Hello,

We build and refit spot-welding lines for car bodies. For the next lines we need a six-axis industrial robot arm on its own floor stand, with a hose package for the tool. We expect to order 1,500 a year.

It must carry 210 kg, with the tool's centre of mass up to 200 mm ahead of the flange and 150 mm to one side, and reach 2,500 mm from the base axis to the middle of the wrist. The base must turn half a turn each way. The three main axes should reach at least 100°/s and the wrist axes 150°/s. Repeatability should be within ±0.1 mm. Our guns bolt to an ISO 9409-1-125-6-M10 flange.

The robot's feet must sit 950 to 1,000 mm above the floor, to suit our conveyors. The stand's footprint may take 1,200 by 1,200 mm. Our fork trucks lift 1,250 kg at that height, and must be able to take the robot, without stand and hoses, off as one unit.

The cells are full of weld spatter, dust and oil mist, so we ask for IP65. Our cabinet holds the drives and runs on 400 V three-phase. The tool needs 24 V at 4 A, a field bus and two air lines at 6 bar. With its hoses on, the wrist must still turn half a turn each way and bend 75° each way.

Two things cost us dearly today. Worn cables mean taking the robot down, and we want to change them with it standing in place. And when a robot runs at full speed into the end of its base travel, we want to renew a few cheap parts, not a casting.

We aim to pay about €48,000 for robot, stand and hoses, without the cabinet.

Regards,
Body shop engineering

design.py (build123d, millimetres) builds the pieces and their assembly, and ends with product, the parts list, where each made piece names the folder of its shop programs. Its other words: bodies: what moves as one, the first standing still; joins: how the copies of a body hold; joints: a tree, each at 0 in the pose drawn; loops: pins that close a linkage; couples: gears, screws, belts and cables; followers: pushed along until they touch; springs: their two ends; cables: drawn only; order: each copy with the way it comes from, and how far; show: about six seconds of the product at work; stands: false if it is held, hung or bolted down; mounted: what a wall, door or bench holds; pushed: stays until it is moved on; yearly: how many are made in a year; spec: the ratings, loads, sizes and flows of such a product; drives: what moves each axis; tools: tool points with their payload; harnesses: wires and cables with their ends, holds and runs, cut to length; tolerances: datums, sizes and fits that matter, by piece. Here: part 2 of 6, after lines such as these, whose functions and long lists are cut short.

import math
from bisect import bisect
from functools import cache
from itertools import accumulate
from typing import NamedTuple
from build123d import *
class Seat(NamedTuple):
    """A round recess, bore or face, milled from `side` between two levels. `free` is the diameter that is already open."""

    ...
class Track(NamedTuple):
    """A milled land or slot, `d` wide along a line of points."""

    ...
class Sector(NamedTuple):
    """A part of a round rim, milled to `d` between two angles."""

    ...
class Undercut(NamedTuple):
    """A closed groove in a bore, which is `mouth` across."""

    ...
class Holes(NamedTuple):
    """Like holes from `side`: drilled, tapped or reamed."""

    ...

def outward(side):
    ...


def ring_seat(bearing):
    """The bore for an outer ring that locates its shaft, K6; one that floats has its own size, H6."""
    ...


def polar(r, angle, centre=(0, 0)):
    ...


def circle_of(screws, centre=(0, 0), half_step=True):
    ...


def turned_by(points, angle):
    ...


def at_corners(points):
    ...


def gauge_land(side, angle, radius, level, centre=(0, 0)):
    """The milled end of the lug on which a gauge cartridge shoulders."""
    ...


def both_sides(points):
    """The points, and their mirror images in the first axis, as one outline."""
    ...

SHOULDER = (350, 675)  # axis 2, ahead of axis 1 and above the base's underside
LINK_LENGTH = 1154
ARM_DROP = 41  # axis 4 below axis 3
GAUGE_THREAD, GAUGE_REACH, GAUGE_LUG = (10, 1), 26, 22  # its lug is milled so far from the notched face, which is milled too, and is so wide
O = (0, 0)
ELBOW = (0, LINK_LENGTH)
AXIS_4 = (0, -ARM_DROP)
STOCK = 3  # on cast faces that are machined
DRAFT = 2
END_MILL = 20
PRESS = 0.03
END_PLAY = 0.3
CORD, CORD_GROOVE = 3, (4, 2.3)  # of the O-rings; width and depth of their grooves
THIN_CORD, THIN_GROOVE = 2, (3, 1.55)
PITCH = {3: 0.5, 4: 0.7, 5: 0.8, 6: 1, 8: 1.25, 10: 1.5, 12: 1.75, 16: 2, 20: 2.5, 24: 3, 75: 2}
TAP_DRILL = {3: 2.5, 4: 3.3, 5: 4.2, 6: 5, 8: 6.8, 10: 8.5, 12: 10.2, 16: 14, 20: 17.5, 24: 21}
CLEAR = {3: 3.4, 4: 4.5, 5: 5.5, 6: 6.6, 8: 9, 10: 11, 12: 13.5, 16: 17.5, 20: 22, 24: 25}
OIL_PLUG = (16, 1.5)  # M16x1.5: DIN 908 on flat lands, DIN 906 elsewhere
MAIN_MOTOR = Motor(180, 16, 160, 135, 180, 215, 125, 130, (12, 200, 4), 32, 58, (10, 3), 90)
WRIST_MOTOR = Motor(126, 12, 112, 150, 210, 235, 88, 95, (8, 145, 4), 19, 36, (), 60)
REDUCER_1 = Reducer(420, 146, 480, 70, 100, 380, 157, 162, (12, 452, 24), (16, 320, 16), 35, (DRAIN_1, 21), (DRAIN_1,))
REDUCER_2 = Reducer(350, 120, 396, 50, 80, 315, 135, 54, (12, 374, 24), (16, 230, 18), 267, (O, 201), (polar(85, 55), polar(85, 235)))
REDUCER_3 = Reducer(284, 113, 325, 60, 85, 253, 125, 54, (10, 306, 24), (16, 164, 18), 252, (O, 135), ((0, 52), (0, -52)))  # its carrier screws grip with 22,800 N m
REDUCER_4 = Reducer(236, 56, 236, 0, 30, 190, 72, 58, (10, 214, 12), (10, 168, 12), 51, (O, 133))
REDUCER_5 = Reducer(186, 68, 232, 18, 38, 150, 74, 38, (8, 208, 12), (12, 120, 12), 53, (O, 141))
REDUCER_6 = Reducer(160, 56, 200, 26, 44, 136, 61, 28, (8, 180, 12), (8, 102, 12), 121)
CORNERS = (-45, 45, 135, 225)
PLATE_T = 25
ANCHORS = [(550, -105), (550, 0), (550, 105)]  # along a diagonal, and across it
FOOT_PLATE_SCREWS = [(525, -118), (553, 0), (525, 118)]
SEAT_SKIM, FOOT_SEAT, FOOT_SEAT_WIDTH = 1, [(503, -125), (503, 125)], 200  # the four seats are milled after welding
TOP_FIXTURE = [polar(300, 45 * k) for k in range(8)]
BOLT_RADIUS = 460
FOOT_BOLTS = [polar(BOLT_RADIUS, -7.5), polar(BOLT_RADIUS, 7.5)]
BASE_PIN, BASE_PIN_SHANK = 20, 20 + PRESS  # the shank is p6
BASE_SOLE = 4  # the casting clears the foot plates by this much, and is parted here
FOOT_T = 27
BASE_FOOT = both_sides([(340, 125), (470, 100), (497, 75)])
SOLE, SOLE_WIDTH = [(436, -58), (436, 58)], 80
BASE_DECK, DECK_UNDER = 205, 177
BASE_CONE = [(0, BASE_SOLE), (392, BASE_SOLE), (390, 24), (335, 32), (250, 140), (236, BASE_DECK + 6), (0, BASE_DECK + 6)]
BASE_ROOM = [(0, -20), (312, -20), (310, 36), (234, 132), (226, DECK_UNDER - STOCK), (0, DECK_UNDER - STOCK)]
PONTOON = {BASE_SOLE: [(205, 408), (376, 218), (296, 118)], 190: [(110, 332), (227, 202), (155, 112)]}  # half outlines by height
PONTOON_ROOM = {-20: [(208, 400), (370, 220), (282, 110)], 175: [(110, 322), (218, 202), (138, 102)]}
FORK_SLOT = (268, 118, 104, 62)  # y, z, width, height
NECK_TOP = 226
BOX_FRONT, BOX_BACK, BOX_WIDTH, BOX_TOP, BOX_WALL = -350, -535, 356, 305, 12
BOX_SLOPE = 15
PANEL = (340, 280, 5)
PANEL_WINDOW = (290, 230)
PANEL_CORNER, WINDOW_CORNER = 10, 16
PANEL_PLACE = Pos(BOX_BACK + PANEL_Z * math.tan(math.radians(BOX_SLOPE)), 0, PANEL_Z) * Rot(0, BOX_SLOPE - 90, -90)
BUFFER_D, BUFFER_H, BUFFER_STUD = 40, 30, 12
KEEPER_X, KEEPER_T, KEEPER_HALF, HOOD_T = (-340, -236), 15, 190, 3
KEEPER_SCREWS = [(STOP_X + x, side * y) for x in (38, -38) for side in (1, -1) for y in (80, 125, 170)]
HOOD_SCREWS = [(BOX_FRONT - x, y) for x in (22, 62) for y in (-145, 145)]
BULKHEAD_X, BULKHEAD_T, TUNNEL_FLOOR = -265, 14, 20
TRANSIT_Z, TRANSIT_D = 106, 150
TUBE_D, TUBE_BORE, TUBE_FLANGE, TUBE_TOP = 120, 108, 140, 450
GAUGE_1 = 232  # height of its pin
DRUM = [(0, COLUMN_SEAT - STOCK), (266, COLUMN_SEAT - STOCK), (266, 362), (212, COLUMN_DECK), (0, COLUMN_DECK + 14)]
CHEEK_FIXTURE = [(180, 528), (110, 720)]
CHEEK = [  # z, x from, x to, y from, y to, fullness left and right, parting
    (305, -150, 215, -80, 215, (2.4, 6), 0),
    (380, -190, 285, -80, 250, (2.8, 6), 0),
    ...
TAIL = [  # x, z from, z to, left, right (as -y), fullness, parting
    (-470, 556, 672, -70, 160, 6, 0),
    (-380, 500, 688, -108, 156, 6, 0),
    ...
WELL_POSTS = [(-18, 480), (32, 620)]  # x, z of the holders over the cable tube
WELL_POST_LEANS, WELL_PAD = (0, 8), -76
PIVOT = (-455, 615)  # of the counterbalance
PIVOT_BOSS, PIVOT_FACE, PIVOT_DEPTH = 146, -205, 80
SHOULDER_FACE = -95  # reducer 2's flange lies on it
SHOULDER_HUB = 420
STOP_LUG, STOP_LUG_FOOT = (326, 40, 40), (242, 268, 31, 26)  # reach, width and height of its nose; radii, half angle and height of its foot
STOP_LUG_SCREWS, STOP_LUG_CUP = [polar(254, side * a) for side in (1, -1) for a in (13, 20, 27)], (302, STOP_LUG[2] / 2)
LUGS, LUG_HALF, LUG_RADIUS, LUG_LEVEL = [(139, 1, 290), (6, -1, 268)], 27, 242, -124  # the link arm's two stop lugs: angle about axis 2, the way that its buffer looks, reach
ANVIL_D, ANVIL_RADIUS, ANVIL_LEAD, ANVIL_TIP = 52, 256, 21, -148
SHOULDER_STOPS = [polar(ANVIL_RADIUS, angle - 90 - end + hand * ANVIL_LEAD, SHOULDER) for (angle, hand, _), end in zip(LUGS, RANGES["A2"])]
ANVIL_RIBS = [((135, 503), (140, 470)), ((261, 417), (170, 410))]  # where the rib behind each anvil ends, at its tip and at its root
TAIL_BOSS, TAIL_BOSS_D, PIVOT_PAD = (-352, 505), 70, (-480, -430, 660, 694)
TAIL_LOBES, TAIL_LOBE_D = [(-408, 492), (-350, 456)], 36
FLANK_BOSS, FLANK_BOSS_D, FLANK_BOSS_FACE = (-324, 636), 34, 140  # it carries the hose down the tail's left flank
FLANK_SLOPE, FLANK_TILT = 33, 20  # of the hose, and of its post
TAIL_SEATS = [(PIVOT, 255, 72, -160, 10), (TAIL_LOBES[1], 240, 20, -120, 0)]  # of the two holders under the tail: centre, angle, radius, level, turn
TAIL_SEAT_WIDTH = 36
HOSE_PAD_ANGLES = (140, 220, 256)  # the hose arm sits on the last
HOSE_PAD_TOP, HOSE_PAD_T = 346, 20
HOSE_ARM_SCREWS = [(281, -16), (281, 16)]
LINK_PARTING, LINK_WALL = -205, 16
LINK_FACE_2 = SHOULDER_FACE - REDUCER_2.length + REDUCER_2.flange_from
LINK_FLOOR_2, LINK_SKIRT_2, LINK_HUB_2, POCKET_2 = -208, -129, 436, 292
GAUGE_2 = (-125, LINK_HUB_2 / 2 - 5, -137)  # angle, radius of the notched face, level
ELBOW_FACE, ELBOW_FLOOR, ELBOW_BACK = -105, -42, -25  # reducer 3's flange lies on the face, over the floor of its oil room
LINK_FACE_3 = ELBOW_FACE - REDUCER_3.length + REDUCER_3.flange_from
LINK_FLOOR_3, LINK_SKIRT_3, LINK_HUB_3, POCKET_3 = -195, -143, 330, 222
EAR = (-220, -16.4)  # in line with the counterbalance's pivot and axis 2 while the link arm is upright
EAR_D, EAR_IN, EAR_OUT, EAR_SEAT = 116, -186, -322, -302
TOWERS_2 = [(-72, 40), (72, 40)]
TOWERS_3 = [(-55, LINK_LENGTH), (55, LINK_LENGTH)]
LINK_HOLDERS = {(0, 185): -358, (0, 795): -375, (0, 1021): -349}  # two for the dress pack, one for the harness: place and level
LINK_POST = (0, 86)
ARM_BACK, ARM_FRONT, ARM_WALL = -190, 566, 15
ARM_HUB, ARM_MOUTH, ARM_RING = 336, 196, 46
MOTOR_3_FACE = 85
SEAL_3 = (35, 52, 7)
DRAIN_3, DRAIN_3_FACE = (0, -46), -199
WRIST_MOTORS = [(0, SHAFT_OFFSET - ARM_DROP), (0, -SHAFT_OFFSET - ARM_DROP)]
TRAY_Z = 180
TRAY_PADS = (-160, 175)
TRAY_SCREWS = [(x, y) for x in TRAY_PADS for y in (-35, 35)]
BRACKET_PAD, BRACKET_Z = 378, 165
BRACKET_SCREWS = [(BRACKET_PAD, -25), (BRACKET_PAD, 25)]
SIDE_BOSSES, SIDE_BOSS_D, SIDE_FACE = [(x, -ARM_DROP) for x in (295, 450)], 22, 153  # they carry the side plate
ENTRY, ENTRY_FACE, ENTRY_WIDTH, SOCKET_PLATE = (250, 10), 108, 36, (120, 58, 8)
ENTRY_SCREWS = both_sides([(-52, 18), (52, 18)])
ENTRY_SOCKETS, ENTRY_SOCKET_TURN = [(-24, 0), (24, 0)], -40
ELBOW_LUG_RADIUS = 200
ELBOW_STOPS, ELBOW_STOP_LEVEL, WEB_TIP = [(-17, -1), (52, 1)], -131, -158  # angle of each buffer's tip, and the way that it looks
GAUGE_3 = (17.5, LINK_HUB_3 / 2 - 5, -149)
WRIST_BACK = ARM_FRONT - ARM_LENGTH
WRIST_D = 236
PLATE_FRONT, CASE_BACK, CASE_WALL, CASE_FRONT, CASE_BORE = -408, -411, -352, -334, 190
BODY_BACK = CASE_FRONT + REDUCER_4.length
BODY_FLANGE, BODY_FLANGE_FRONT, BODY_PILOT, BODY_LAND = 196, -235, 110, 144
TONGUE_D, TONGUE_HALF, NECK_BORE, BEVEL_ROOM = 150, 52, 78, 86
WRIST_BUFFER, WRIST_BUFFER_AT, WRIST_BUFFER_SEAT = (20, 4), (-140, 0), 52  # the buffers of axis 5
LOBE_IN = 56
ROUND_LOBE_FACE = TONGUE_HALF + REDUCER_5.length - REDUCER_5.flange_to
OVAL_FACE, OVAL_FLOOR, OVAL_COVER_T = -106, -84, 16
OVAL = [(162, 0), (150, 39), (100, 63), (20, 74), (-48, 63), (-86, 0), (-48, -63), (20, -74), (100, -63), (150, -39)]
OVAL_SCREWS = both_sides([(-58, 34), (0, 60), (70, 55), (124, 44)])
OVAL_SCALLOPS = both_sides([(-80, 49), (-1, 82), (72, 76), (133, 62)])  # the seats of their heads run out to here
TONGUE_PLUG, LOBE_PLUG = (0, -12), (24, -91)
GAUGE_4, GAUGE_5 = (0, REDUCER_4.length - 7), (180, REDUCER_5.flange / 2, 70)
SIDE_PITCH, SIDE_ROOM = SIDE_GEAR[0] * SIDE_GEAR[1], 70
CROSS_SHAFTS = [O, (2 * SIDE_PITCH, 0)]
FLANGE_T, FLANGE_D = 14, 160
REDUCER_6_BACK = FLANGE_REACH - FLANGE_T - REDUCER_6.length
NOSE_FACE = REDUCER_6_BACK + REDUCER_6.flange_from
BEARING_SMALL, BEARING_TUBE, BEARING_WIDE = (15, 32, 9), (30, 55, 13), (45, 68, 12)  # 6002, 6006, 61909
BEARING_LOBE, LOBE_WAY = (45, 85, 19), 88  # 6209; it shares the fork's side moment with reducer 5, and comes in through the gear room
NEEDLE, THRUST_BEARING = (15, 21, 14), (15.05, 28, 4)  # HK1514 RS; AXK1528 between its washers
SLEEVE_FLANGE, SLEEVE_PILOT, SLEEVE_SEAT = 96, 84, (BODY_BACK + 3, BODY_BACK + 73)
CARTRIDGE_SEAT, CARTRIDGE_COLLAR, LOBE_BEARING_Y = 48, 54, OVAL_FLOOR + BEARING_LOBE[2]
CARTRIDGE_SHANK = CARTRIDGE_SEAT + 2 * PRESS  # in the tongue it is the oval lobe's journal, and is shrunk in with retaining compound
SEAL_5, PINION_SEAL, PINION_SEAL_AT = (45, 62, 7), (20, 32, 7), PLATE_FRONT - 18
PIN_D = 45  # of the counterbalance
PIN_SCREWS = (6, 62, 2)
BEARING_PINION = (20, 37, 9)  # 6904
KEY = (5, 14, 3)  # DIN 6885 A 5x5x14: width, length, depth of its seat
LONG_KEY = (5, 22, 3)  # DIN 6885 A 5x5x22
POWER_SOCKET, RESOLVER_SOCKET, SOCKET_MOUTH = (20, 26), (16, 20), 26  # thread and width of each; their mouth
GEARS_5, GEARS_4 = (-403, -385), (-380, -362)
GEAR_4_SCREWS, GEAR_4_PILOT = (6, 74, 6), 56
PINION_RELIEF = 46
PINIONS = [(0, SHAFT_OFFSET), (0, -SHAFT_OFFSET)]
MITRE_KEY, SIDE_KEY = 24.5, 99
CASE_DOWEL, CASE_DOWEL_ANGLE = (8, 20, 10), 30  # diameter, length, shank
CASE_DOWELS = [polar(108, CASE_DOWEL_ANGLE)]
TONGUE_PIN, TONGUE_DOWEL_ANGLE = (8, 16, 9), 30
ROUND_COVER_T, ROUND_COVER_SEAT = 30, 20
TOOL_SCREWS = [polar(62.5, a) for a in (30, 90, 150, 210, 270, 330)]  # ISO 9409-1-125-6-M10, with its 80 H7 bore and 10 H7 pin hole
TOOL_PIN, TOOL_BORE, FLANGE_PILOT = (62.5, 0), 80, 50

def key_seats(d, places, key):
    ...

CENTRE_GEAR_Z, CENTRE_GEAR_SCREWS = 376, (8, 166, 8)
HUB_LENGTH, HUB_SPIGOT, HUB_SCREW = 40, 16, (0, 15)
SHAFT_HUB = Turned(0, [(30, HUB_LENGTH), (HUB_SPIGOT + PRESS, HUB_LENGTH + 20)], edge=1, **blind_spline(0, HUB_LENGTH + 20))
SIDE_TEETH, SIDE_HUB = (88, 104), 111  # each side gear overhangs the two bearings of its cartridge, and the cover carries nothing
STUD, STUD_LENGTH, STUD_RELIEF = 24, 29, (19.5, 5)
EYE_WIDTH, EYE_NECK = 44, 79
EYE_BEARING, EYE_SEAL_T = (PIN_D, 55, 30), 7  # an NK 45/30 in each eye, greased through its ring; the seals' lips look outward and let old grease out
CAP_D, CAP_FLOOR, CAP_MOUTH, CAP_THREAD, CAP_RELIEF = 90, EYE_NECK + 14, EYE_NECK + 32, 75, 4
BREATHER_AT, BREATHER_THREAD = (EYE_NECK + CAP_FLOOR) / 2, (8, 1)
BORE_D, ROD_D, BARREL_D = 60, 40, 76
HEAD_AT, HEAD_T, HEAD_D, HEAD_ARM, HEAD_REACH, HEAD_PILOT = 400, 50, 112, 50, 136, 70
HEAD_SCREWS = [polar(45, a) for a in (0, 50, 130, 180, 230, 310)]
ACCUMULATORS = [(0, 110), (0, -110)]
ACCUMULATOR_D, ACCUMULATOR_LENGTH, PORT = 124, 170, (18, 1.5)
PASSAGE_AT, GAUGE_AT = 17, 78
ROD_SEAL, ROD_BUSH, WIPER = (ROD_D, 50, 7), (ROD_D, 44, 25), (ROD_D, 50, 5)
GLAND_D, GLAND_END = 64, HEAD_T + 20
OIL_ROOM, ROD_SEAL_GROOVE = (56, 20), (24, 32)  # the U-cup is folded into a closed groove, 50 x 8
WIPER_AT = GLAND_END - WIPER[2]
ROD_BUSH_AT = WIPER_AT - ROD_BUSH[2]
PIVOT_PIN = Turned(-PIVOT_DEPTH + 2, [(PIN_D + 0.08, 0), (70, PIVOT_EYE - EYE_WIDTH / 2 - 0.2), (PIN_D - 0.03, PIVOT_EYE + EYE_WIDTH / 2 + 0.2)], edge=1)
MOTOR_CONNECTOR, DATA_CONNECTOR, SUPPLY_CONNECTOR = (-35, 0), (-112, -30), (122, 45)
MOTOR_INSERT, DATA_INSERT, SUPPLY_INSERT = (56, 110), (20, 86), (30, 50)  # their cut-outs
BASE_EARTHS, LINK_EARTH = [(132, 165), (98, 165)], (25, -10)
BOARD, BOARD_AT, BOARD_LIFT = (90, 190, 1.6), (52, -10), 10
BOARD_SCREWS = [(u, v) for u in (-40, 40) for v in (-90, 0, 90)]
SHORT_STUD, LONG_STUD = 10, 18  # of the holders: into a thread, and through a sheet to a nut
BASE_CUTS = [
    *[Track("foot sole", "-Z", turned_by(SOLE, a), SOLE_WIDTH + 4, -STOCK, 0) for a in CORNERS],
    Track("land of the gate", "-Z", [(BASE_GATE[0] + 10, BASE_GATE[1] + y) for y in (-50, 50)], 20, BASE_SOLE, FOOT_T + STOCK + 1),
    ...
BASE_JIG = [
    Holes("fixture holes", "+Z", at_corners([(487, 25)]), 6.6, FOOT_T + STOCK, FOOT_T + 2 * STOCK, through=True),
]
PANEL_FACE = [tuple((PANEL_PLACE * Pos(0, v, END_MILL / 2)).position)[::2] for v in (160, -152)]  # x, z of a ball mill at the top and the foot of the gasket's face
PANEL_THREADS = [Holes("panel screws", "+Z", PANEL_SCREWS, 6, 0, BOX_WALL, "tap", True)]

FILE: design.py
COLUMN_JIG = [
    Holes("hose arm and fixture holes", "+Z", [p for a in HOSE_PAD_ANGLES for p in turned_by(HOSE_ARM_SCREWS, a)], CLEAR[8], HOSE_PAD_TOP, HOSE_PAD_T, through=True),
    Holes("fixture holes", "-Y", [(-290, 595), (-190, 605), (-90, 615), (-240, 530), (-140, 530)], 9, -152, 70, through=True),
    Holes("fixture holes in the cheek", "-Y", CHEEK_FIXTURE, 9, -92, 100, through=True),
    Holes("fixture hole in its far wall", "+Y", CHEEK_FIXTURE[1:], 9, 174, 60, through=True),
    Holes("harness posts", "-Y", WELL_POSTS, 10, WELL_PAD - 50, 50, "tap", True),
]
ELBOW_PORTS = [(x, LINK_LENGTH + z) for x, z in REDUCER_3.ports]
LINK_JIG = [Holes("drain and fixture holes", "+Y", [(-130, -130), (130, -130), (-70, -172), (70, -172), (0, 841), (-16, 850), (16, 850)], 6.6, -164, 60, through=True)]
LINK_CUTS = [
    Seat("pilot of reducer 2", "+Y", O, REDUCER_2.carrier, LINK_FACE_2 + 8, LINK_FACE_2, 0, 1),
    Seat("pilot of reducer 3", "+Y", ELBOW, REDUCER_3.carrier, LINK_FACE_3 + 8, LINK_FACE_3, 0, 1),
    Sector("rim under the gauge pin 2", "+Y", O, 2 * GAUGE_2[1], (-182, -33), LINK_SKIRT_2, GAUGE_2[2] - 14),
    Sector("rim under the gauge pin 3", "+Y", ELBOW, 2 * GAUGE_3[1], (-55, 235), LINK_SKIRT_3, GAUGE_3[2] - 8),
    Holes("carrier screws 2", "+Y", circle_of(REDUCER_2.carrier_screws), CLEAR[16], LINK_FACE_2, LINK_FACE_2 - LINK_FLOOR_2 + STOCK, through=True),
    Holes("carrier screws 3", "+Y", circle_of(REDUCER_3.carrier_screws, ELBOW), CLEAR[16], LINK_FACE_3, LINK_FACE_3 - LINK_FLOOR_3 + STOCK, through=True),
    Seat("land for the carrier screws 2", "-Y", O, POCKET_2 - 36, LINK_FLOOR_2 - STOCK, LINK_FLOOR_2),
    Seat("land for the carrier screws 3", "-Y", ELBOW, POCKET_3 - 30, LINK_FLOOR_3 - STOCK, LINK_FLOOR_3),
    Track("land of the gate", "-Y", [(x, -LINK_HUB_2 / 2 - 8) for x in (-45, 45)], 20, LINK_PARTING - 4, LINK_PARTING + 22),
    Seat("recess for the rod pin", "-Y", EAR, 78, EAR_OUT, EAR_SEAT, solid=True),
    Seat("bore for the rod pin", "-Y", EAR, PIN_D, EAR_SEAT, EAR_IN + 1, 0, 1, True),
    *[Seat("land of a hose holder", "-Y", p, 38, y - STOCK, y) for p, y in LINK_HOLDERS.items()],
    *[Holes("hose holder", "-Y", [p], 10, y, 24, "tap", True) for p, y in LINK_HOLDERS.items()],
    Holes("harness post", "-Y", [LINK_POST], 10, LINK_FLOOR_2, SHORT_STUD + 3, "tap"),
    Holes("earth screw", "-Y", [LINK_EARTH], 8, LINK_FLOOR_2, 16, "tap"),
    Holes("rod pin screws", "-Y", circle_of(PIN_SCREWS, EAR), 6, EAR_SEAT, 14, "tap"),
    Holes("shoulder cover", "-Y", TOWERS_2, 6, LINK_FLOOR_2, 14, "tap"),
    Holes("elbow cover", "-Y", TOWERS_3, 6, LINK_FLOOR_3, 14, "tap"),
    Holes("filler and level plug of axis 2", "-Y", REDUCER_2.ports, OIL_PLUG[0], LINK_FLOOR_2, LINK_FACE_2 - LINK_FLOOR_2, "tap", True, OIL_PLUG[1]),
    Holes("filler and level plug of axis 3", "-Y", ELBOW_PORTS, OIL_PLUG[0], LINK_FLOOR_3, LINK_FACE_3 - LINK_FLOOR_3, "tap", True, OIL_PLUG[1]),
]
WRIST_SCREWS = circle_of(REDUCER_4.case_screws)
WRIST_LONG = [p for k, p in enumerate(WRIST_SCREWS) if k % 6 != 1]  # into the arm
WRIST_SHORT = WRIST_SCREWS[1::6]  # they keep the wrist together on the bench
ARM_CUTS = [
    Seat("face for motor 3", "+Y", O, 256, MOTOR_3_FACE + STOCK, MOTOR_3_FACE, 120),
    Seat("spigot of motor 3", "+Y", O, MAIN_MOTOR.spigot, MOTOR_3_FACE, MOTOR_3_FACE - 6, 120, 1),
    Holes("screws of motor 3", "+Y", circle_of(MAIN_MOTOR.screws), 12, MOTOR_3_FACE, 30, "tap", True),
    Track("face for the socket plate", "+Y", [(ENTRY[0] + way * x, ENTRY[1] + z) for way, z in ((1, -24), (-1, -8), (1, 8), (-1, 24)) for x in (76, -76)], END_MILL, ENTRY_FACE + STOCK, ENTRY_FACE),
    Holes("screws of the socket plate", "+Y", [(ENTRY[0] + x, ENTRY[1] + z) for x, z in ENTRY_SCREWS], 5, ENTRY_FACE, 15, "tap"),
    gauge_land("-Y", *GAUGE_3),
    Seat("face for reducer 3", "-Y", O, ARM_HUB + 4, ELBOW_FACE - STOCK, ELBOW_FACE, 250),
    Seat("bore for reducer 3", "-Y", O, REDUCER_3.body, ELBOW_FACE, ELBOW_FLOOR, 42, 1),
    Seat("seat of the shaft seal", "-Y", O, SEAL_3[1], ELBOW_FLOOR, ELBOW_FLOOR + 8, 42, 1),
    Holes("case screws of reducer 3", "-Y", circle_of(REDUCER_3.case_screws), 10, ELBOW_FACE, 33, "tap"),
    Holes("oil way to the drain", "-Z", [DRAIN_3], 11, DRAIN_3_FACE - 3, 6 - DRAIN_3_FACE - REDUCER_3.body / 2),
    Holes("drain of axis 3", "-Z", [DRAIN_3], OIL_PLUG[0], DRAIN_3_FACE - 3, 16, "tap", pitch=OIL_PLUG[1]),
    Track("face for motors 4 and 5", "-X", [(-6, -170), (-6, 116)], 190, ARM_BACK - STOCK, ARM_BACK),
    *[Seat("spigot of a wrist motor", "-X", p, WRIST_MOTOR.spigot, ARM_BACK, ARM_BACK + 6, 86, 1) for p in WRIST_MOTORS],
    Holes("screws of motors 4 and 5", "-X", [q for p in WRIST_MOTORS for q in circle_of(WRIST_MOTOR.screws, p)], 8, ARM_BACK, 16, "tap"),
    Seat("face for the wrist", "+X", AXIS_4, WRIST_D + 10, ARM_FRONT + STOCK, ARM_FRONT, 186),
    Seat("pilot of the wrist", "+X", AXIS_4, ARM_MOUTH, ARM_FRONT, ARM_FRONT - ARM_RING - 4, 186, 1),
    Holes("wrist screws", "+X", [(y, z - ARM_DROP) for y, z in WRIST_LONG], 10, ARM_FRONT, 33, "tap"),
]
ARM_JIG = [
    Holes("tray screws", "+Z", TRAY_SCREWS, 8, TRAY_Z, 16, "tap"),
    Holes("bracket screws", "+Z", BRACKET_SCREWS, 8, BRACKET_Z, 16, "tap"),
    Holes("fixture holes", "-Y", [(TRAY_PADS[1] + 9, 153), (BRACKET_PAD, 108), (BRACKET_PAD, 130)], 9, -52, 104, through=True),
    *[Holes("fixture holes in the back wall", side, [(ARM_BACK + 12, z) for z in (-ARM_DROP, 115)], 9, outward(side) * 95, 96, through=True) for side in ("+Y", "-Y")],
    Holes("side plate", "+Y", SIDE_BOSSES, 8, SIDE_FACE, 20, "tap"),
]
TONGUE_SCREWS = [p for p in circle_of(REDUCER_5.carrier_screws) if p[0] > -50]  # none over the neck's bore
TONGUE_DOWEL = polar(REDUCER_5.carrier_screws[1] / 2, TONGUE_DOWEL_ANGLE)
BODY_CUTS = [
    Seat("face for reducer 5", "+Y", O, TONGUE_D + 10, TONGUE_HALF + STOCK, TONGUE_HALF, BEVEL_ROOM - 8),
    Seat("pilot of reducer 5", "+Y", O, BEVEL_ROOM, TONGUE_HALF, TONGUE_HALF - 6, BEVEL_ROOM - 8, 0.5),
    gauge_land("+Y", *GAUGE_5),
    Holes("carrier screws 5", "+Y", TONGUE_SCREWS, 12, TONGUE_HALF, 22, "tap"),
    Holes("dowel", "+Y", [TONGUE_DOWEL], TONGUE_PIN[0], TONGUE_HALF, TONGUE_PIN[1] - TONGUE_PIN[2] + 1, "ream"),
    Seat("face for the cartridge", "-Y", O, TONGUE_D + 10, -TONGUE_HALF - STOCK, -TONGUE_HALF, CARTRIDGE_SEAT - 2 * STOCK),
    Seat("seat of the cartridge", "-Y", O, CARTRIDGE_SEAT, -TONGUE_HALF, -25, CARTRIDGE_SEAT - 2 * STOCK, 0.5),
    Seat("end of the pilot", "-X", O, BODY_FLANGE + 10, BODY_BACK - 5 - STOCK, BODY_BACK - 5, NECK_BORE - 2),
    Seat("recess for the sleeve", "-X", O, SLEEVE_FLANGE + 1, BODY_BACK - 5, SLEEVE_SEAT[0], NECK_BORE - 2, solid=True),
    Seat("seat of the sleeve", "-X", O, SLEEVE_PILOT, SLEEVE_SEAT[0], SLEEVE_SEAT[1] + 2, NECK_BORE - 2, 1),
    Holes("carrier screws 4", "-X", circle_of(REDUCER_4.carrier_screws), CLEAR[10], BODY_BACK - 5, BODY_FLANGE_FRONT - BODY_BACK + 5 + STOCK, through=True),
]
BODY_JIG = [Holes("buffer", side, [WRIST_BUFFER_AT], 5, outward(side) * WRIST_BUFFER_SEAT, 6.5, "tap") for side in ("+Z", "-Z")]
BODY_JIG += [Holes("filler and drain", side, [TONGUE_PLUG], OIL_PLUG[0], outward(side) * TONGUE_D / 2, (TONGUE_D - BEVEL_ROOM) / 2 + STOCK + 1, "tap", True, OIL_PLUG[1]) for side in ("+Z", "-Z")]
SWING_JIG = [Holes("filler and drain", side, [LOBE_PLUG], OIL_PLUG[0], outward(side) * OVAL[3][1], OVAL[3][1] - SIDE_ROOM / 2, "tap", True, OIL_PLUG[1]) for side in ("+Z", "-Z")]
SWING_CUTS = [
    Track("face for the oval cover", "-Y", [(-130, -55), (200, -55), (200, 0), (-130, 0), (-130, 55), (200, 55)], 63, OVAL_FACE - STOCK, OVAL_FACE),
    Track("gear room", "-Y", CROSS_SHAFTS, SIDE_ROOM, OVAL_FACE, OVAL_FLOOR),
    Seat("way for the lobe bearing", "-Y", O, LOBE_WAY, OVAL_FACE, OVAL_FLOOR, BEARING_LOBE[1] - 2 * STOCK),
    Seat("seat of the lobe bearing", "-Y", O, ring_seat(BEARING_LOBE), OVAL_FLOOR, LOBE_BEARING_Y, 54, 0.5),
    Seat("seat of the shaft seal", "-Y", O, SEAL_5[1], LOBE_BEARING_Y, 1 - LOBE_IN, 54, 0.5),
    Seat("bore for the cartridge", "-Y", CROSS_SHAFTS[1], CARTRIDGE_COLLAR + 2, OVAL_FLOOR, -TONGUE_HALF, solid=True),
    Seat("seat of the cartridge", "-Y", CROSS_SHAFTS[1], CARTRIDGE_SHANK - PRESS, -TONGUE_HALF, -25, 0, 0.5, True),
    Holes("idler pin", "-Y", [(SIDE_PITCH, 0)], 12, OVAL_FLOOR, 18, "ream"),
    Holes("oval cover", "-Y", OVAL_SCREWS, 6, OVAL_FACE, 13, "tap"),
    Seat("face for reducer 5", "+Y", O, REDUCER_5.flange + 10, ROUND_LOBE_FACE + STOCK, ROUND_LOBE_FACE, 178),
    Sector("rim under the gauge pin", "+Y", O, REDUCER_5.flange, (42, 318), ROUND_LOBE_FACE, LOBE_IN - 1),
    Seat("bore for reducer 5", "+Y", O, REDUCER_5.body, ROUND_LOBE_FACE, LOBE_IN - 1, 150, 1),
    Holes("case screws of reducer 5", "+Y", circle_of(REDUCER_5.case_screws), 8, ROUND_LOBE_FACE, ROUND_LOBE_FACE - LOBE_IN, "tap", True),
    Seat("face for reducer 6", "+X", O, REDUCER_6.flange + 10, NOSE_FACE + STOCK, NOSE_FACE, 150),
    Seat("bore for reducer 6", "+X", O, REDUCER_6.body, NOSE_FACE, REDUCER_6_BACK - 1, 44, 1),
    Holes("case screws of reducer 6", "+X", circle_of(REDUCER_6.case_screws), 8, NOSE_FACE, 15, "tap"),
]
# These four are drilled at their own places, along z
HOLDER_HOLE = [Holes("hose holder", "+Z", [O], 10, 0, SHORT_STUD + 2, "tap")]
BUFFER_HOLE = [Holes("buffer", "+Z", [O], 10, 0, BUFFER_STUD + 3, "tap")]
GAUGE_HOLE = [Holes("gauge cartridge", "+Z", [O], GAUGE_THREAD[0], GAUGE_REACH, GAUGE_REACH - 4, "tap", True, GAUGE_THREAD[1])]
GAUGE_NOTCH = [Holes("zero notch", "+Z", [O], 4, 0, 1.5)]
STOP_LUG_JIG = [
    Holes("screws", "-Z", STOP_LUG_SCREWS, CLEAR[12], 0, STOP_LUG_FOOT[3], through=True),
    Holes("crush cups", "+Y", [STOP_LUG_CUP], 8, STOP_LUG[1] / 2, STOP_LUG[1], "tap", True),
]
FLOOR_PLATE_CUTS = [Holes("anchors", "+Z", at_corners(ANCHORS), CLEAR[20], PLATE_T, PLATE_T, through=True)]
TOP_PLATE_CUTS = [
    Holes("foot plate screws", "+Z", at_corners(FOOT_PLATE_SCREWS), 16, PLATE_T, PLATE_T, "tap", True),
    Holes("fixture holes", "+Z", TOP_FIXTURE, CLEAR[8], PLATE_T, PLATE_T, through=True),
]
TOP_PLATE_SEATS = [Track("seat of a foot plate", "+Z", turned_by(FOOT_SEAT, a), FOOT_SEAT_WIDTH, PLATE_T, PLATE_T - SEAT_SKIM) for a in CORNERS]
FOOT_PLATE_CUTS = [
    Holes("screws", "+Z", FOOT_PLATE_SCREWS, CLEAR[16], PLATE_T, PLATE_T, through=True),
    Holes("foot bolts", "+Z", FOOT_BOLTS, 24, PLATE_T, PLATE_T, "tap", True),
    Holes("locating pin", "+Z", [(BOLT_RADIUS, 0)], BASE_PIN, PLATE_T, PLATE_T, "ream", True),
]
KEEPER_CUTS = [Holes("screws", "+Z", KEEPER_SCREWS, CLEAR[12], KEEPER_T, KEEPER_T, through=True)]
SOCKET_PLATE_CUTS = [
    *[Holes("socket", "+Z", [p], socket[0], SOCKET_PLATE[2], SOCKET_PLATE[2], "tap", True, 1.5) for p, socket in zip(ENTRY_SOCKETS, (POWER_SOCKET, RESOLVER_SOCKET))],
    Holes("screws", "+Z", ENTRY_SCREWS, CLEAR[5], SOCKET_PLATE[2], SOCKET_PLATE[2], through=True),
]
CONNECTORS = {MOTOR_CONNECTOR: MOTOR_INSERT, DATA_CONNECTOR: DATA_INSERT, SUPPLY_CONNECTOR: SUPPLY_INSERT}
CONNECTOR_SCREWS = [(u, v + side * (size[1] / 2 + 12)) for (u, v), size in CONNECTORS.items() for side in (1, -1)]
STANDOFFS = [(BOARD_AT[0] + u, BOARD_AT[1] + v) for u, v in BOARD_SCREWS]
PANEL_CUTS = [
    Holes("connectors", "+Z", CONNECTOR_SCREWS, 4, PANEL[2], PANEL[2], "tap", True),
    Holes("standoffs", "+Z", STANDOFFS, 3, PANEL[2], PANEL[2], "tap", True),
]
CENTRE_GEAR_CUTS = [Holes("screws", "+Z", circle_of(CENTRE_GEAR_SCREWS), CLEAR[8], 26, 26, through=True)]
MOTOR_PLATE_CUTS = [
    *[Seat("seat of a pinion bearing", "+Z", p, ring_seat(BEARING_PINION), PLATE_FRONT, PLATE_FRONT - BEARING_PINION[2], 22, 0.5, True) for p in PINIONS],
    *[Seat("seat of a shaft seal", "+Z", p, PINION_SEAL[1], PLATE_FRONT - BEARING_PINION[2], PINION_SEAL_AT, 22, 0.5, True) for p in PINIONS],
    Holes("dowel", "+Z", CASE_DOWELS, CASE_DOWEL[0], CASE_BACK, CASE_DOWEL[2], "ream"),
    Holes("long screws", "+Z", WRIST_LONG, CLEAR[10], CASE_BACK, CASE_BACK - WRIST_BACK, through=True),
    Holes("short screws", "+Z", WRIST_SHORT, 10, CASE_BACK, CASE_BACK - WRIST_BACK, "tap", True),
]
MOTOR_PLATE_JIG = [
    Holes("screws of motor 6", "-Z", circle_of(WRIST_MOTOR.screws), 8, WRIST_BACK, 15, "tap"),
    Holes("ways for the pinions", "+Z", PINIONS, 22, PLATE_FRONT, PLATE_FRONT - WRIST_BACK, through=True),
]
GEAR_CASE_CUTS = [
    *[Seat("room for a pinion", "-Z", p, PINION_RELIEF, CASE_BACK, CASE_WALL, solid=True) for p in PINIONS],
    *[Seat("seat of a pinion bearing", "-Z", p, BEARING_SMALL[1], CASE_WALL, CASE_WALL + BEARING_SMALL[2] + END_PLAY, 0, 0.5, True) for p in PINIONS],
    *[Seat("relief for its inner ring", "-Z", p, 26, CASE_WALL + BEARING_SMALL[2], CASE_WALL + BEARING_SMALL[2] + 2, solid=True) for p in PINIONS],
    Holes("dowel", "-Z", CASE_DOWELS, CASE_DOWEL[0], CASE_BACK, CASE_DOWEL[1] - CASE_DOWEL[2] + 1, "ream"),
    Holes("wrist screws", "-Z", WRIST_SCREWS, CLEAR[10], CASE_BACK, CASE_FRONT - CASE_BACK, through=True),
]
CASE_PLUG, CASE_PLUG_SIDES = (0, -380), ("+X", "-Y")  # the filler is at the oil's level, the drain under the lower pinion
GEAR_CASE_JIG = [Holes("filler and drain", side, [CASE_PLUG], OIL_PLUG[0], outward(side) * WRIST_D / 2, (WRIST_D - CASE_BORE) / 2 + 1, "tap", True, OIL_PLUG[1]) for side in CASE_PLUG_SIDES]
GEAR_4_CUTS = [
    Holes("screws", "-Z", circle_of(GEAR_4_SCREWS), CLEAR[6], GEARS_4[0], GEARS_4[1] - GEARS_4[0], through=True),
    Holes("their heads", "-Z", circle_of(GEAR_4_SCREWS), 11, GEARS_4[0], 7, "flat"),
]
ROUND_COVER_CUTS = [
    Holes("screws", "+Z", circle_of(REDUCER_5.case_screws), CLEAR[8], ROUND_COVER_T, ROUND_COVER_T, through=True),
    Holes("their heads", "+Z", circle_of(REDUCER_5.case_screws), 16, ROUND_COVER_T, ROUND_COVER_T - ROUND_COVER_SEAT, "flat"),
]
OVAL_COVER_CUTS = [
    *[Seat("room for a gear's hub", "+Y", p, 36, OVAL_FACE, -SIDE_HUB - 5, solid=True) for p in CROSS_SHAFTS],
    *[Track("seat of a screw head", "-Y", ends, 12, OVAL_FACE - OVAL_COVER_T, OVAL_FACE - OVAL_COVER_T + 6) for ends in zip(OVAL_SCALLOPS, OVAL_SCREWS)],
    Holes("screws", "-Y", OVAL_SCREWS, CLEAR[6], OVAL_FACE - OVAL_COVER_T, OVAL_COVER_T, through=True),
]
TOOL_FLANGE_CUTS = [
    Holes("carrier screws", "+Z", circle_of(REDUCER_6.carrier_screws), CLEAR[8], FLANGE_T, FLANGE_T, through=True),
    Holes("their heads", "+Z", circle_of(REDUCER_6.carrier_screws), 14, FLANGE_T, 8.5, "flat"),
    Holes("tool screws", "+Z", TOOL_SCREWS, 10, FLANGE_T, FLANGE_T, "tap", True),
    Holes("tool pin", "+Z", [TOOL_PIN], 10, FLANGE_T, FLANGE_T, "ream", True),
    Holes("zero mark", "-X", [(0, FLANGE_T / 2)], 2, -FLANGE_D / 2, 1),
]
EYE_CUTS = [Seat("seat of the bearing", "+Z", O, EYE_BEARING[1], EYE_WIDTH / 2, -EYE_WIDTH / 2 - 1, 0, 1, True)]
EYE_JIG = [Holes("stud", "+X", [O], STUD, EYE_NECK, STUD_LENGTH + 4.5, "tap")]

BARREL_END_CUTS = [
    Holes("air way", "+Z", [(0, 4 - BORE_D / 2)], 5, CAP_FLOOR, CAP_FLOOR - BREATHER_AT),
    Holes("breather", "-Y", [(0, BREATHER_AT)], BREATHER_THREAD[0], -CAP_D / 2, 20, "tap", pitch=BREATHER_THREAD[1]),
]
HEAD_CUTS = [
    Seat("pilot of the barrel", "-Z", O, HEAD_PILOT, 0, 10.3, 0, 1, True),
    Seat("oil room", "-Z", O, OIL_ROOM[0], 10.3, OIL_ROOM[1], solid=True),
    Seat("lip before the rod seal", "-Z", O, ROD_D + 1, OIL_ROOM[1], ROD_SEAL_GROOVE[1], solid=True),
    Undercut("groove of the rod seal", "-Z", O, ROD_SEAL[1], *ROD_SEAL_GROOVE, ROD_D + 1),
    Seat("seat of the wiper", "+Z", O, WIPER[1], GLAND_END, WIPER_AT, 0, 0.5, True),
    Seat("seat of the guide bush", "+Z", O, ROD_BUSH[1], WIPER_AT, ROD_BUSH_AT, 0, 0.5, True),
    Seat("land behind the rod seal", "+Z", O, ROD_D + 0.2, ROD_BUSH_AT, ROD_SEAL_GROOVE[1] - 1, 0, 0.2, True),
    Holes("head screws", "-Z", HEAD_SCREWS, CLEAR[10], 0, HEAD_T, through=True),
    Holes("accumulator ports", "-Z", ACCUMULATORS, PORT[0], 0, 15, "tap", pitch=PORT[1]),
]
HEAD_JIG = [
    *[Holes("oil passage", side, [(0, PASSAGE_AT)], 9, outward(side) * HEAD_REACH, HEAD_REACH - 22) for side in ("+Y", "-Y")],
    *[Holes("its plug", side, [(0, PASSAGE_AT)], OIL_PLUG[0], outward(side) * HEAD_REACH, 14.5, "tap", pitch=OIL_PLUG[1]) for side in ("+Y", "-Y")],
    Holes("gauge", "+X", [(GAUGE_AT, PASSAGE_AT)], 10, HEAD_ARM / 2, 20, "tap", pitch=1),
]
ROD_PIN_CUTS = [Holes("screws", "+Z", circle_of(PIN_SCREWS), CLEAR[6], 8, 8, through=True)]
BARREL_CUTS = [Holes("head screws", "+Z", HEAD_SCREWS, 10, HEAD_AT, 19, "tap")]
SHAFT_HUB_JIG = [Holes("set screw", "+X", [HUB_SCREW], 5, SHAFT_HUB.outside[0][0] / 2, 8, "tap", True)]
CENTRE_SHAFT_CUTS = key_seats(NEEDLE[0], [-MITRE_KEY], KEY)
CROSS_SHAFT_CUTS = key_seats(BEARING_SMALL[0], [MITRE_KEY], KEY) + key_seats(BEARING_SMALL[0], [SIDE_KEY], LONG_KEY)
PIVOT_PIN_CUTS = [Holes("retainer screw", "+Z", [O], 12, PIVOT_PIN.outside[-1][1], 22, "tap")]
CLAMP_RING_D, CLAMP_RING_T, CLAMP_LUG = 208, 15, 128
HOLDER_ARM_TOP, HOLDER_ARM_WIDTH, HOLDER_SETBACK = 170, 32, 81  # it leads the hose's end back over the wrist
HOLDER_ARM_T, HOLDER_ARM_BEND = 6, 14
HOLDER_ARM = [(104, 0), (138, 0), (HOLDER_ARM_TOP, HOLDER_ARM_TOP - 138), (HOLDER_ARM_TOP, HOLDER_SETBACK + 17)]  # radius, and distance behind the ring
HOLDER_ARM_SCREWS = both_sides([(114, 8)])
CLAMP_SCREW = (-116, CLAMP_RING_T / 2)
CLAMP_RING_CUTS = [
    Seat("bore for the flange", "+Z", O, FLANGE_D, CLAMP_RING_T, -0.5, FLANGE_D - 4, 0.5),
    Track("slit", "+Z", [(0, 4 - FLANGE_D / 2), (0, -CLAMP_LUG - 4)], 4, CLAMP_RING_T, -0.5),
]
CLAMP_RING_JIG = [
    Holes("clamp screw", "-X", [CLAMP_SCREW], 6, -16, 14.5, "tap", True),
    Holes("its way", "+X", [CLAMP_SCREW], CLEAR[6], 16, 14.5, through=True),
    Holes("holder arm", "+Z", turned_by(HOLDER_ARM_SCREWS, 90), 6, CLAMP_RING_T, CLAMP_RING_T, "tap", True),
]


# ---- Features. An axis is named by its letter; (u, v) are the two other coordinates in the order x, y, z.
ACROSS = {"X": Plane.YZ, "Y": Plane.XZ, "Z": Plane.XY}
ALONG = {"X": Vector(1, 0, 0), "Y": Vector(0, 1, 0), "Z": Vector(0, 0, 1)}
CUT = Mode.SUBTRACT


def spot(axis, centre, level):
    return ACROSS[axis].from_local_coords(centre) + ALONG[axis] * level


def level_plane(axis, level):
    return Plane(ALONG[axis] * level, ACROSS[axis].x_dir, ACROSS[axis].z_dir)


def on(side, centre=O, level=0, turn=0):
    """A place whose z looks out of that side."""
    axis = side[1]
    return Plane(spot(axis, centre, level), ACROSS[axis].x_dir, ALONG[axis] * outward(side)).location * Rot(0, 0, turn)


def gauge_place(k, centre=O):
    """The zero notch of axis k; z looks toward the cartridge."""
    if k == 1:
        return on("+Y", (0, GAUGE_1), REDUCER_1.body / 2)
    if k == 4:
        return on("+Y", GAUGE_4, REDUCER_4.carrier / 2)
    angle, radius, level = {2: GAUGE_2, 3: GAUGE_3, 5: GAUGE_5}[k]
    return Pos(spot("Y", centre, level)) * Rot(0, -angle, 0) * Pos(radius, 0, 0) * on("+X")


def buffer_place(angle, hand, radius, ahead, level, lean):
    """A buffer's seat on a drafted flank, `ahead` of the radial line at that angle about y."""
    return Rot(0, -angle, 0) * Pos(radius, level, hand * ahead) * Rot(-hand * lean, 0, 0) * on("+Z" if hand > 0 else "-Z")


def link_buffers():
    return [buffer_place(angle, hand, LUG_RADIUS, LUG_HALF, LUG_LEVEL, DRAFT) for angle, hand, _ in LUGS]


def arm_buffers():
    return [buffer_place(angle, hand, ELBOW_LUG_RADIUS, -BUFFER_H, ELBOW_STOP_LEVEL, -DRAFT) for angle, hand in ELBOW_STOPS]


def tail_seats():
    """Where the holders stand on the column's tail: on its left flank, under the pivot, and under a lobe."""
    return [on("+Y", FLANK_BOSS, FLANK_BOSS_FACE, 180 - FLANK_SLOPE) * Rot(FLANK_TILT, 0, 0),
            *[Pos(spot("Y", centre, level)) * Rot(0, -angle, 0) * Pos(radius, 0, 0) * Rot(0, 0, -DRAFT) * on("+X", O, 0, 180 - turn) for centre, angle, radius, level, turn in TAIL_SEATS]]


def outline(points, radius=0):
    with BuildSketch() as sketch:
        clockwise = sum(a[0] * b[1] - a[1] * b[0] for a, b in zip(points, [*points[1:], points[0]])) < 0
        Polygon(*(points[::-1] if clockwise else points), align=None)
        if radius:
            fillet(sketch.vertices(), radius)
    return sketch.sketch


def oblong(u0, u1, v0, v1, radius=0):
    return outline([(u0, v0), (u1, v0), (u1, v1), (u0, v1)], radius)


def centred(width, height, radius=0):
    return oblong(-width / 2, width / 2, -height / 2, height / 2, radius)


def smooth(points):
    with BuildSketch() as sketch:
        with BuildLine():
            Spline(*points, periodic=True)
        make_face()
    return sketch.sketch


def discs(points, d):
    with BuildSketch() as sketch:
        with Locations(*points):
            Circle(d / 2)
    return sketch.sketch


def band(points, width):
    with BuildSketch() as sketch:
        for a, b in zip(points, points[1:]):
            with Locations(((a[0] + b[0]) / 2, (a[1] + b[1]) / 2)):
                SlotCenterToCenter(math.dist(a, b), width, rotation=math.degrees(math.atan2(b[1] - a[1], b[0] - a[0])))
    return sketch.sketch


def bent_band(centre, radius, angles, width):
    with BuildSketch() as sketch:
        with BuildLine(mode=Mode.PRIVATE) as middle:
            CenterArc(centre, radius, angles[0], angles[1] - angles[0])
        SlotArc(middle.wire(), width)
    return sketch.sketch


def bent_sheet(points, t, radius):
    """The edge of a bent sheet: the points lie on one face, and the metal is on their left."""
    ways = [(Vector(b) - Vector(a)).normalized() for a, b in zip(points, points[1:])]
    lefts = [Vector(-w.Y, w.X) for w in (ways[0], *ways, ways[-1])]
    far = [tuple(Vector(p) + (a + b) * (t / (1 + a.dot(b))))[:2] for p, a, b in zip(points, lefts, lefts[1:])]
    with BuildSketch() as sketch:
        add(outline([*points, *far[::-1]]))
        for corners, before, after in zip(zip(far[1:], points[1:]), ways, ways[1:]):
            inner, outer = corners if before.cross(after).Z > 0 else corners[::-1]
            fillet(sketch.vertices().sort_by_distance(inner)[0], radius)
            fillet(sketch.vertices().sort_by_distance(outer)[0], radius + t)
    return sketch.sketch


def pad(axis, sketch, a, b, mode=Mode.ADD):
    """Extrudes a sketch from level a to level b."""
    return extrude(level_plane(axis, min(a, b)) * sketch, abs(b - a), ALONG[axis], mode=mode)


def bore(axis, points, d, a, b):
    pad(axis, discs(points, d), a, b, CUT)


def ring_groove(centre, d, face, way):
    """The groove of an O-ring in a face that looks along z (1) or against it (-1)."""
    width, depth = CORD_GROOVE
    pad("Z", discs([centre], d + width) - discs([centre], d - width), face, face - way * depth, CUT)


def grown(sketch, amount):
    with BuildSketch() as result:
        add(sketch)
        offset(amount=amount)
    return result.sketch


def cord_groove(side, path, face):
    """The groove of a thin O-ring that follows the outline of a sketch."""
    width, depth = THIN_GROOVE
    pad(side[1], grown(path, width / 2) - grown(path, -width / 2), face, face - outward(side) * depth, CUT)


def cone(axis, centre, d_a, d_b, a, b):
    plane = Plane(spot(axis, centre, a), x_dir=ACROSS[axis].from_local_coords(polar(1, 37)), z_dir=ALONG[axis] * (b - a))
    return Solid.make_cylinder(d_a / 2, abs(b - a), plane) if d_a == d_b else Solid.make_cone(d_a / 2, d_b / 2, abs(b - a), plane)


def boss(axis, centre, d, root, tip, mode=Mode.ADD):
    """A round boss with draft, d across at its tip."""
    add(cone(axis, centre, d + 2 * abs(tip - root) * math.tan(math.radians(DRAFT)), d, root, tip), mode=mode)


def tapered(axis, sketches, mode=Mode.ADD):
    """Straight flanks between sketches at the given levels."""
    return loft([level_plane(axis, level) * sketch for level, sketch in sketches.items()], ruled=True, mode=mode)


def lug(axis, points, level, root, tip, radius=4):
    """A cast lug with draft, which has the given outline at that level."""
    def section(at):
        with BuildSketch() as sketch:
            add(outline(points))
            offset(amount=(level - at) * math.copysign(math.tan(math.radians(DRAFT)), tip - root), kind=Kind.INTERSECTION)
            fillet(sketch.vertices(), radius)
        return sketch.sketch

    tapered(axis, {at: section(at) for at in (root, tip)})


def gauge_lug(angle, radius, centre=O, stock=STOCK):
    """The outline of the lug that holds a gauge cartridge."""
    return [(centre[0] + u, centre[1] + v) for u, v in turned_by(both_sides([(radius + 4, GAUGE_LUG / 2), (radius + GAUGE_REACH + stock, GAUGE_LUG / 2)]), angle)]


def spun(axis, points, blend=0, mode=Mode.ADD):
    """Revolves (radius, level) points; `blend` rounds all corners but the first two and the last."""
    with BuildSketch() as sketch:
        add(outline(points))
        if blend:
            fillet([v for v in sketch.vertices() if any(math.dist((v.X, v.Y), p) < 1e-6 for p in points[2:-1])], blend)
    radial = ACROSS[axis].from_local_coords(polar(1, -100))
    return revolve(Plane(O, radial, radial.cross(ALONG[axis])) * sketch.sketch, Axis(O, ALONG[axis]), mode=mode)


def pilot_drill(holes):
    """Diameter and depth of the drilled hole that comes first."""
    if holes.kind == "tap":
        pitch = holes.pitch or PITCH[holes.d]
        return (holes.d - holes.pitch if holes.pitch else TAP_DRILL[holes.d]), holes.depth + (4 if holes.through else 3) * pitch
    if holes.kind == "ream":
        return holes.d - (0.3 if holes.d > 5 else 0.1), holes.depth + 2
    return holes.d, holes.depth + holes.through


def full_depth(holes):
    """How deep the hole has its full diameter."""
    return holes.depth + holes.through * (2 * (holes.pitch or PITCH[holes.d]) if holes.kind == "tap" else 1)


def machine(cuts, place=Location()):
    """Takes seats, lands and holes out of the piece that is being built."""
    seats, holes = [], []
    for cut in cuts:
        axis, out = cut.side[1], outward(cut.side)
        if isinstance(cut, Track):
            seats.append(pad(axis, band(cut.points, cut.d), cut.top + out * 0.5, cut.floor, Mode.PRIVATE))
        elif isinstance(cut, Sector):
            seats.append(pad(axis, bent_band(cut.centre, (cut.d + END_MILL) / 2, cut.angles, END_MILL), cut.top + out * 0.5, cut.floor, Mode.PRIVATE))
        elif isinstance(cut, Undercut):
            seats.append(pad(axis, discs([cut.centre], cut.d), cut.top, cut.floor, Mode.PRIVATE))
        elif isinstance(cut, Seat):
            r, depth = cut.d / 2, abs(cut.top - cut.floor)
            mouth = [(r + cut.lead + 0.5, 0.5), (r, -cut.lead)] if cut.lead else [(r, 0.5)]
            seat = spun(axis, [(r, out * z) for r, z in [(0, 0.5), *mouth, (r, -depth), (0, -depth)]], mode=Mode.PRIVATE)
            seats.append(Pos(spot(axis, cut.centre, cut.top)) * seat)
        else:
            drill, depth = pilot_drill(cut)
            point = 0 if cut.kind == "flat" else drill / 2 / math.tan(math.radians(59))
            shape = [(0, 0.5), (cut.d / 2, 0.5), (cut.d / 2, -full_depth(cut)), (drill / 2, -full_depth(cut)), (drill / 2, -depth), (0, -depth - point)]
            hole = spun(axis, [(r, out * z) for r, z in dict.fromkeys(shape)], mode=Mode.PRIVATE)
            holes += [Pos(spot(axis, p, cut.top)) * hole for p in cut.points]
    for tools in (seats, holes):
        if tools:
            add([place * tool for tool in tools], mode=CUT)


# ---- Flowing bodies, lofted through rows
def cross_section(x, y0, y1, z0, z1, n, mid, slope):
    """The outline at x: y0 to y1 wide at height mid, z0 to z1 high; n is its fullness. Both halves lean in by the draft."""
    y, half, edges = (y0 + y1) / 2, (y1 - y0) / 2, []
    for high, power in zip((z1 - mid, z0 - mid), n):
        lean = min(slope * abs(high), 0.6 * half)
        turns = [k * math.pi / 400 for k in range(401)]
        rise = [abs(math.sin(t)) ** (2 / power) if 0 < k < 400 else 0 for k, t in enumerate(turns)]
        fine = [Vector(x, y + (half - lean * r) * math.copysign(abs(math.cos(t)) ** (2 / power), math.cos(t)), mid + high * r) for t, r in zip(turns, rise)]
        run = [0, *accumulate((b - a).length for a, b in zip(fine, fine[1:]))]
        spots = [(bisect(run, s := run[-1] * k / 12) - 1, s) for k in range(1, 12)]
        points = [fine[0], *(fine[i] + (fine[i + 1] - fine[i]) * ((s - run[i]) / (run[i + 1] - run[i])) for i, s in spots), fine[-1]]
        ways = [Vector(0, -lean, way * high).normalized() * (run[-1] / 12) for way in (1, -1)]
        edges.append(Edge.make_spline(points, ways, parameters=list(range(13)), scale=False))
    return Wire(edges)


def even(rows, count=24):
    """Rows at even steps, on curves that pass through the given ones and never overshoot them."""
    flat = [(*r[:5], *(r[5] if isinstance(r[5], tuple) else (r[5], r[5])), r[6]) for r in rows]
    steps = [math.hypot(b[0] - a[0], max(abs(v - u) for u, v in zip(a[1:5], b[1:5]))) for a, b in zip(flat, flat[1:])]
    rates = [[(v - u) / h for u, v in zip(a, b)] for a, b, h in zip(flat, flat[1:], steps)]
    slopes = [rates[0], *([2 * p * q / (p + q) if p * q > 0 else 0 for p, q in zip(a, b)] for a, b in zip(rates, rates[1:])), rates[-1]]
    out = []
    for i in range(count):
        s, k = i * sum(steps) / (count - 1), 0
        while k < len(steps) - 1 and s > steps[k]:
            s, k = s - steps[k], k + 1
        t, h = s / steps[k], steps[k]
        r = [(1 + 2 * t) * (1 - t) ** 2 * a + t * (1 - t) ** 2 * h * p + t * t * (3 - 2 * t) * b + t * t * (t - 1) * h * q for a, b, p, q in zip(flat[k], flat[k + 1], slopes[k], slopes[k + 1])]
        out.append((*r[:5], (r[5], r[6]), r[7]))
    return out


def slant(rows, k, i):
    """How much longer a flank is than the way along the body."""
    a, b = rows[max(k - 1, 0)], rows[min(k + 1, len(rows) - 1)]
    return min(math.hypot(1, (b[i] - a[i]) / (b[0] - a[0])), 4)


def less_wall(rows, wall):
    return [(r[0], *(r[i] + wall * slant(rows, k, i) * (1 if i % 2 else -1) for i in range(1, 5)), *r[5:]) for k, r in enumerate(rows)]


def flowing(rows, plane, wall=0):
    """A smooth solid along the plane's x through the rows, or a wall under them."""
    rows, slope = even(less_wall(rows, wall)), math.tan(math.radians(DRAFT))
    return Solid.make_loft([plane * cross_section(*r, slope * max(slant(rows, k, 1), slant(rows, k, 2))) for k, r in enumerate(rows)])


def room_in(rows, plane, wall):
    """The core of a flowing body: oblongs whose corners are as round as its skin."""
    sections = []
    for x, y0, y1, z0, z1, fullness, mid in even(less_wall(rows, wall), 10):
        with BuildSketch() as section:
            add(oblong(y0, y1, z0, z1))
            for z, power in zip((z1, z0), fullness):
                half, high = (y1 - y0) / 2, abs(z - mid)
                radius = min(0.95 * half, 0.95 * high, 4.4 * math.sqrt(half * high) * (1 - 2 ** (-1 / power)))
                fillet([v for v in section.vertices() if abs(v.Y - z) < 1e-6], radius)
        sections.append(plane * (level_plane("X", x) * section.sketch))
    return loft(sections, ruled=True, mode=Mode.PRIVATE)


# ---- Castings: each is its skin, less its core, less what is machined
def pontoon(levels, side):
    with BuildPart() as body:
        tapered("Z", {z: outline([*[(x, side * y) for x, y in half], *[(-x, side * y) for x, y in half[::-1]]]) for z, half in levels.items()})
        fillet(body.edges().filter_by(Plane.XY, reverse=True), 16)
    return body.part


@cache
def base_skin():
    with BuildPart() as skin:
        spun("Z", BASE_CONE, 8)
        for side in (1, -1):
            add(pontoon(PONTOON, side))
        for angle in CORNERS:
            foot = level_plane("Z", BASE_SOLE) * outline(turned_by(BASE_FOOT, angle), 20)
            extrude(foot, FOOT_T + STOCK - BASE_SOLE, taper=DRAFT)
            extrude(level_plane("Z", BASE_SOLE) * band(turned_by(SOLE, angle), SOLE_WIDTH), -STOCK - BASE_SOLE, taper=DRAFT)
        half = BOX_WIDTH / 2
        tapered("Z", {BASE_SOLE: oblong(BOX_FRONT - 20, -200, 5 - half, half - 5, 14), NECK_TOP - 6: oblong(BOX_FRONT - 20, -214, 11 - half, half - 11, 14)})
        lug("Z", both_sides([(x, KEEPER_HALF + 1) for x in KEEPER_X]), NECK_TOP + STOCK, BASE_SOLE, NECK_TOP + STOCK, 12)  # land of the trailing stop
        tapered("Z", {BASE_SOLE: oblong(BOX_BACK - 20, BOX_FRONT + 8, -half - 6, half + 6, 14), BOX_TOP: oblong(BOX_BACK - 20, BOX_FRONT, 2 - half, half - 2, 14)})
        lug("Z", gauge_lug(90, REDUCER_1.body / 2), GAUGE_1, BASE_DECK - 20, GAUGE_1 + GAUGE_LUG / 2)
        extrude(PANEL_PLACE * Pos(0, 0, STOCK) * centred(500, 500), 150, mode=CUT)
    return skin.part


@cache
def base_core():
    with BuildPart() as core:
        spun("Z", BASE_ROOM, 8)
        for side in (1, -1):
            add(pontoon(PONTOON_ROOM, side))
        half = BOX_WIDTH / 2 - BOX_WALL
        pad("Z", oblong(BOX_FRONT - 40, BULKHEAD_X + BULKHEAD_T / 2, -half, half, 12), BASE_SOLE, NECK_TOP, CUT)
        levels = (BASE_SOLE + BOX_WALL, BOX_TOP - BOX_WALL)
        back = [(BOX_BACK + BOX_WALL + z * math.tan(math.radians(BOX_SLOPE)), z) for z in levels]
        pad("Y", outline([*back, *[(BOX_FRONT - BOX_WALL, z) for z in levels[::-1]]], 10), -half, half)
        pad("X", oblong(12 - half, half - 12, TUNNEL_FLOOR, NECK_TOP - 30, 20), BOX_FRONT - 30, BULKHEAD_X - BULKHEAD_T / 2)
        extrude(PANEL_PLACE * centred(*PANEL_WINDOW, WINDOW_CORNER), BOX_WALL + 6, both=True)
        pad("X", discs([(0, TRANSIT_Z)], TRANSIT_D), BULKHEAD_X - 20, BULKHEAD_X + 45)
        bore("Z", HOOD_SCREWS, 24, BOX_TOP - 22, BOX_TOP)  # bosses keep their holes blind
        pad("Z", discs([O], TUBE_BORE + 2), DECK_UNDER - 10, BASE_DECK + 16)
    return core.part


def fork_slots(a, b, mode):
    y, z, width, height = FORK_SLOT
    return [pad("X", oblong(side * y - width / 2, side * y + width / 2, z - height / 2, z + height / 2, 10), a, b, mode) for side in (1, -1)]


def make_base():
    with BuildPart() as base:
        add(base_skin())
        add(base_core(), mode=CUT)
        fork_slots(-340, 340, CUT)
        machine(BASE_JIG + BASE_CUTS)
        pad("Y", band(PANEL_FACE, END_MILL), -BOX_WIDTH, BOX_WIDTH, CUT)
        machine(PANEL_THREADS, PANEL_PLACE)
        machine(GAUGE_HOLE, gauge_place(1))
    return base.part


@cache
def column_skin():
    with BuildPart() as skin:
        add(flowing(CHEEK, Plane.ZX))
        add(flowing(TAIL, Plane.XZ))
        spun("Z", DRUM, 30)
        boss("Y", SHOULDER, SHOULDER_HUB, -20, SHOULDER_FACE - STOCK)
        boss("Y", PIVOT, PIVOT_BOSS, 0, 82)
        add(cone("Y", PIVOT, PIVOT_BOSS + 164 * math.tan(math.radians(DRAFT)), PIVOT_BOSS - 10, 0, -180))
        boss("Y", PIVOT, 110, -170, PIVOT_FACE - STOCK)
        for stop, (tip, root) in zip(SHOULDER_STOPS, ANVIL_RIBS):
            boss("Y", stop, ANVIL_D, -1, ANVIL_TIP)
            tapered("Y", {-60: band([stop, root], ANVIL_D - 4), ANVIL_TIP + 4: band([stop, tip], ANVIL_D - 16)})
        lug("Y", gauge_lug(*GAUGE_2[:2], SHOULDER), GAUGE_2[2], -66, GAUGE_2[2] - GAUGE_LUG / 2)
        for tip in (108, -156):
            boss("Y", TAIL_BOSS, TAIL_BOSS_D - 2 * abs(tip) * math.tan(math.radians(DRAFT)), 0, tip)
            for lobe in TAIL_LOBES:
                tapered("Y", {0: band([lobe, TAIL_BOSS], TAIL_LOBE_D + 8), tip - math.copysign(3, tip): band([lobe, TAIL_BOSS], TAIL_LOBE_D)})
        x0, x1, z0, z1 = PIVOT_PAD
        lug("Y", [(x0, z0), (x1, z0), (x1, z1), (x0, z1)], -30, -1, -110)
        boss("Y", FLANK_BOSS, FLANK_BOSS_D, 100, FLANK_BOSS_FACE + 10)
        extrude(tail_seats()[0] * discs([O], FLANK_BOSS_D + 16), 25, mode=CUT)
        for centre, angle, radius, level, _ in TAIL_SEATS:
            flat = turned_by(both_sides([(radius - 18, TAIL_SEAT_WIDTH / 2), (radius, TAIL_SEAT_WIDTH / 2)]), angle)
            lug("Y", [(centre[0] + u, centre[1] + v) for u, v in flat], level, -1, level - TAIL_SEAT_WIDTH / 2)
        for angle in HOSE_PAD_ANGLES:
            pad("Z", outline(turned_by(both_sides([(225, 32), (294, 32)]), angle), 10), HOSE_PAD_TOP - HOSE_PAD_T, HOSE_PAD_TOP)
    return skin.part
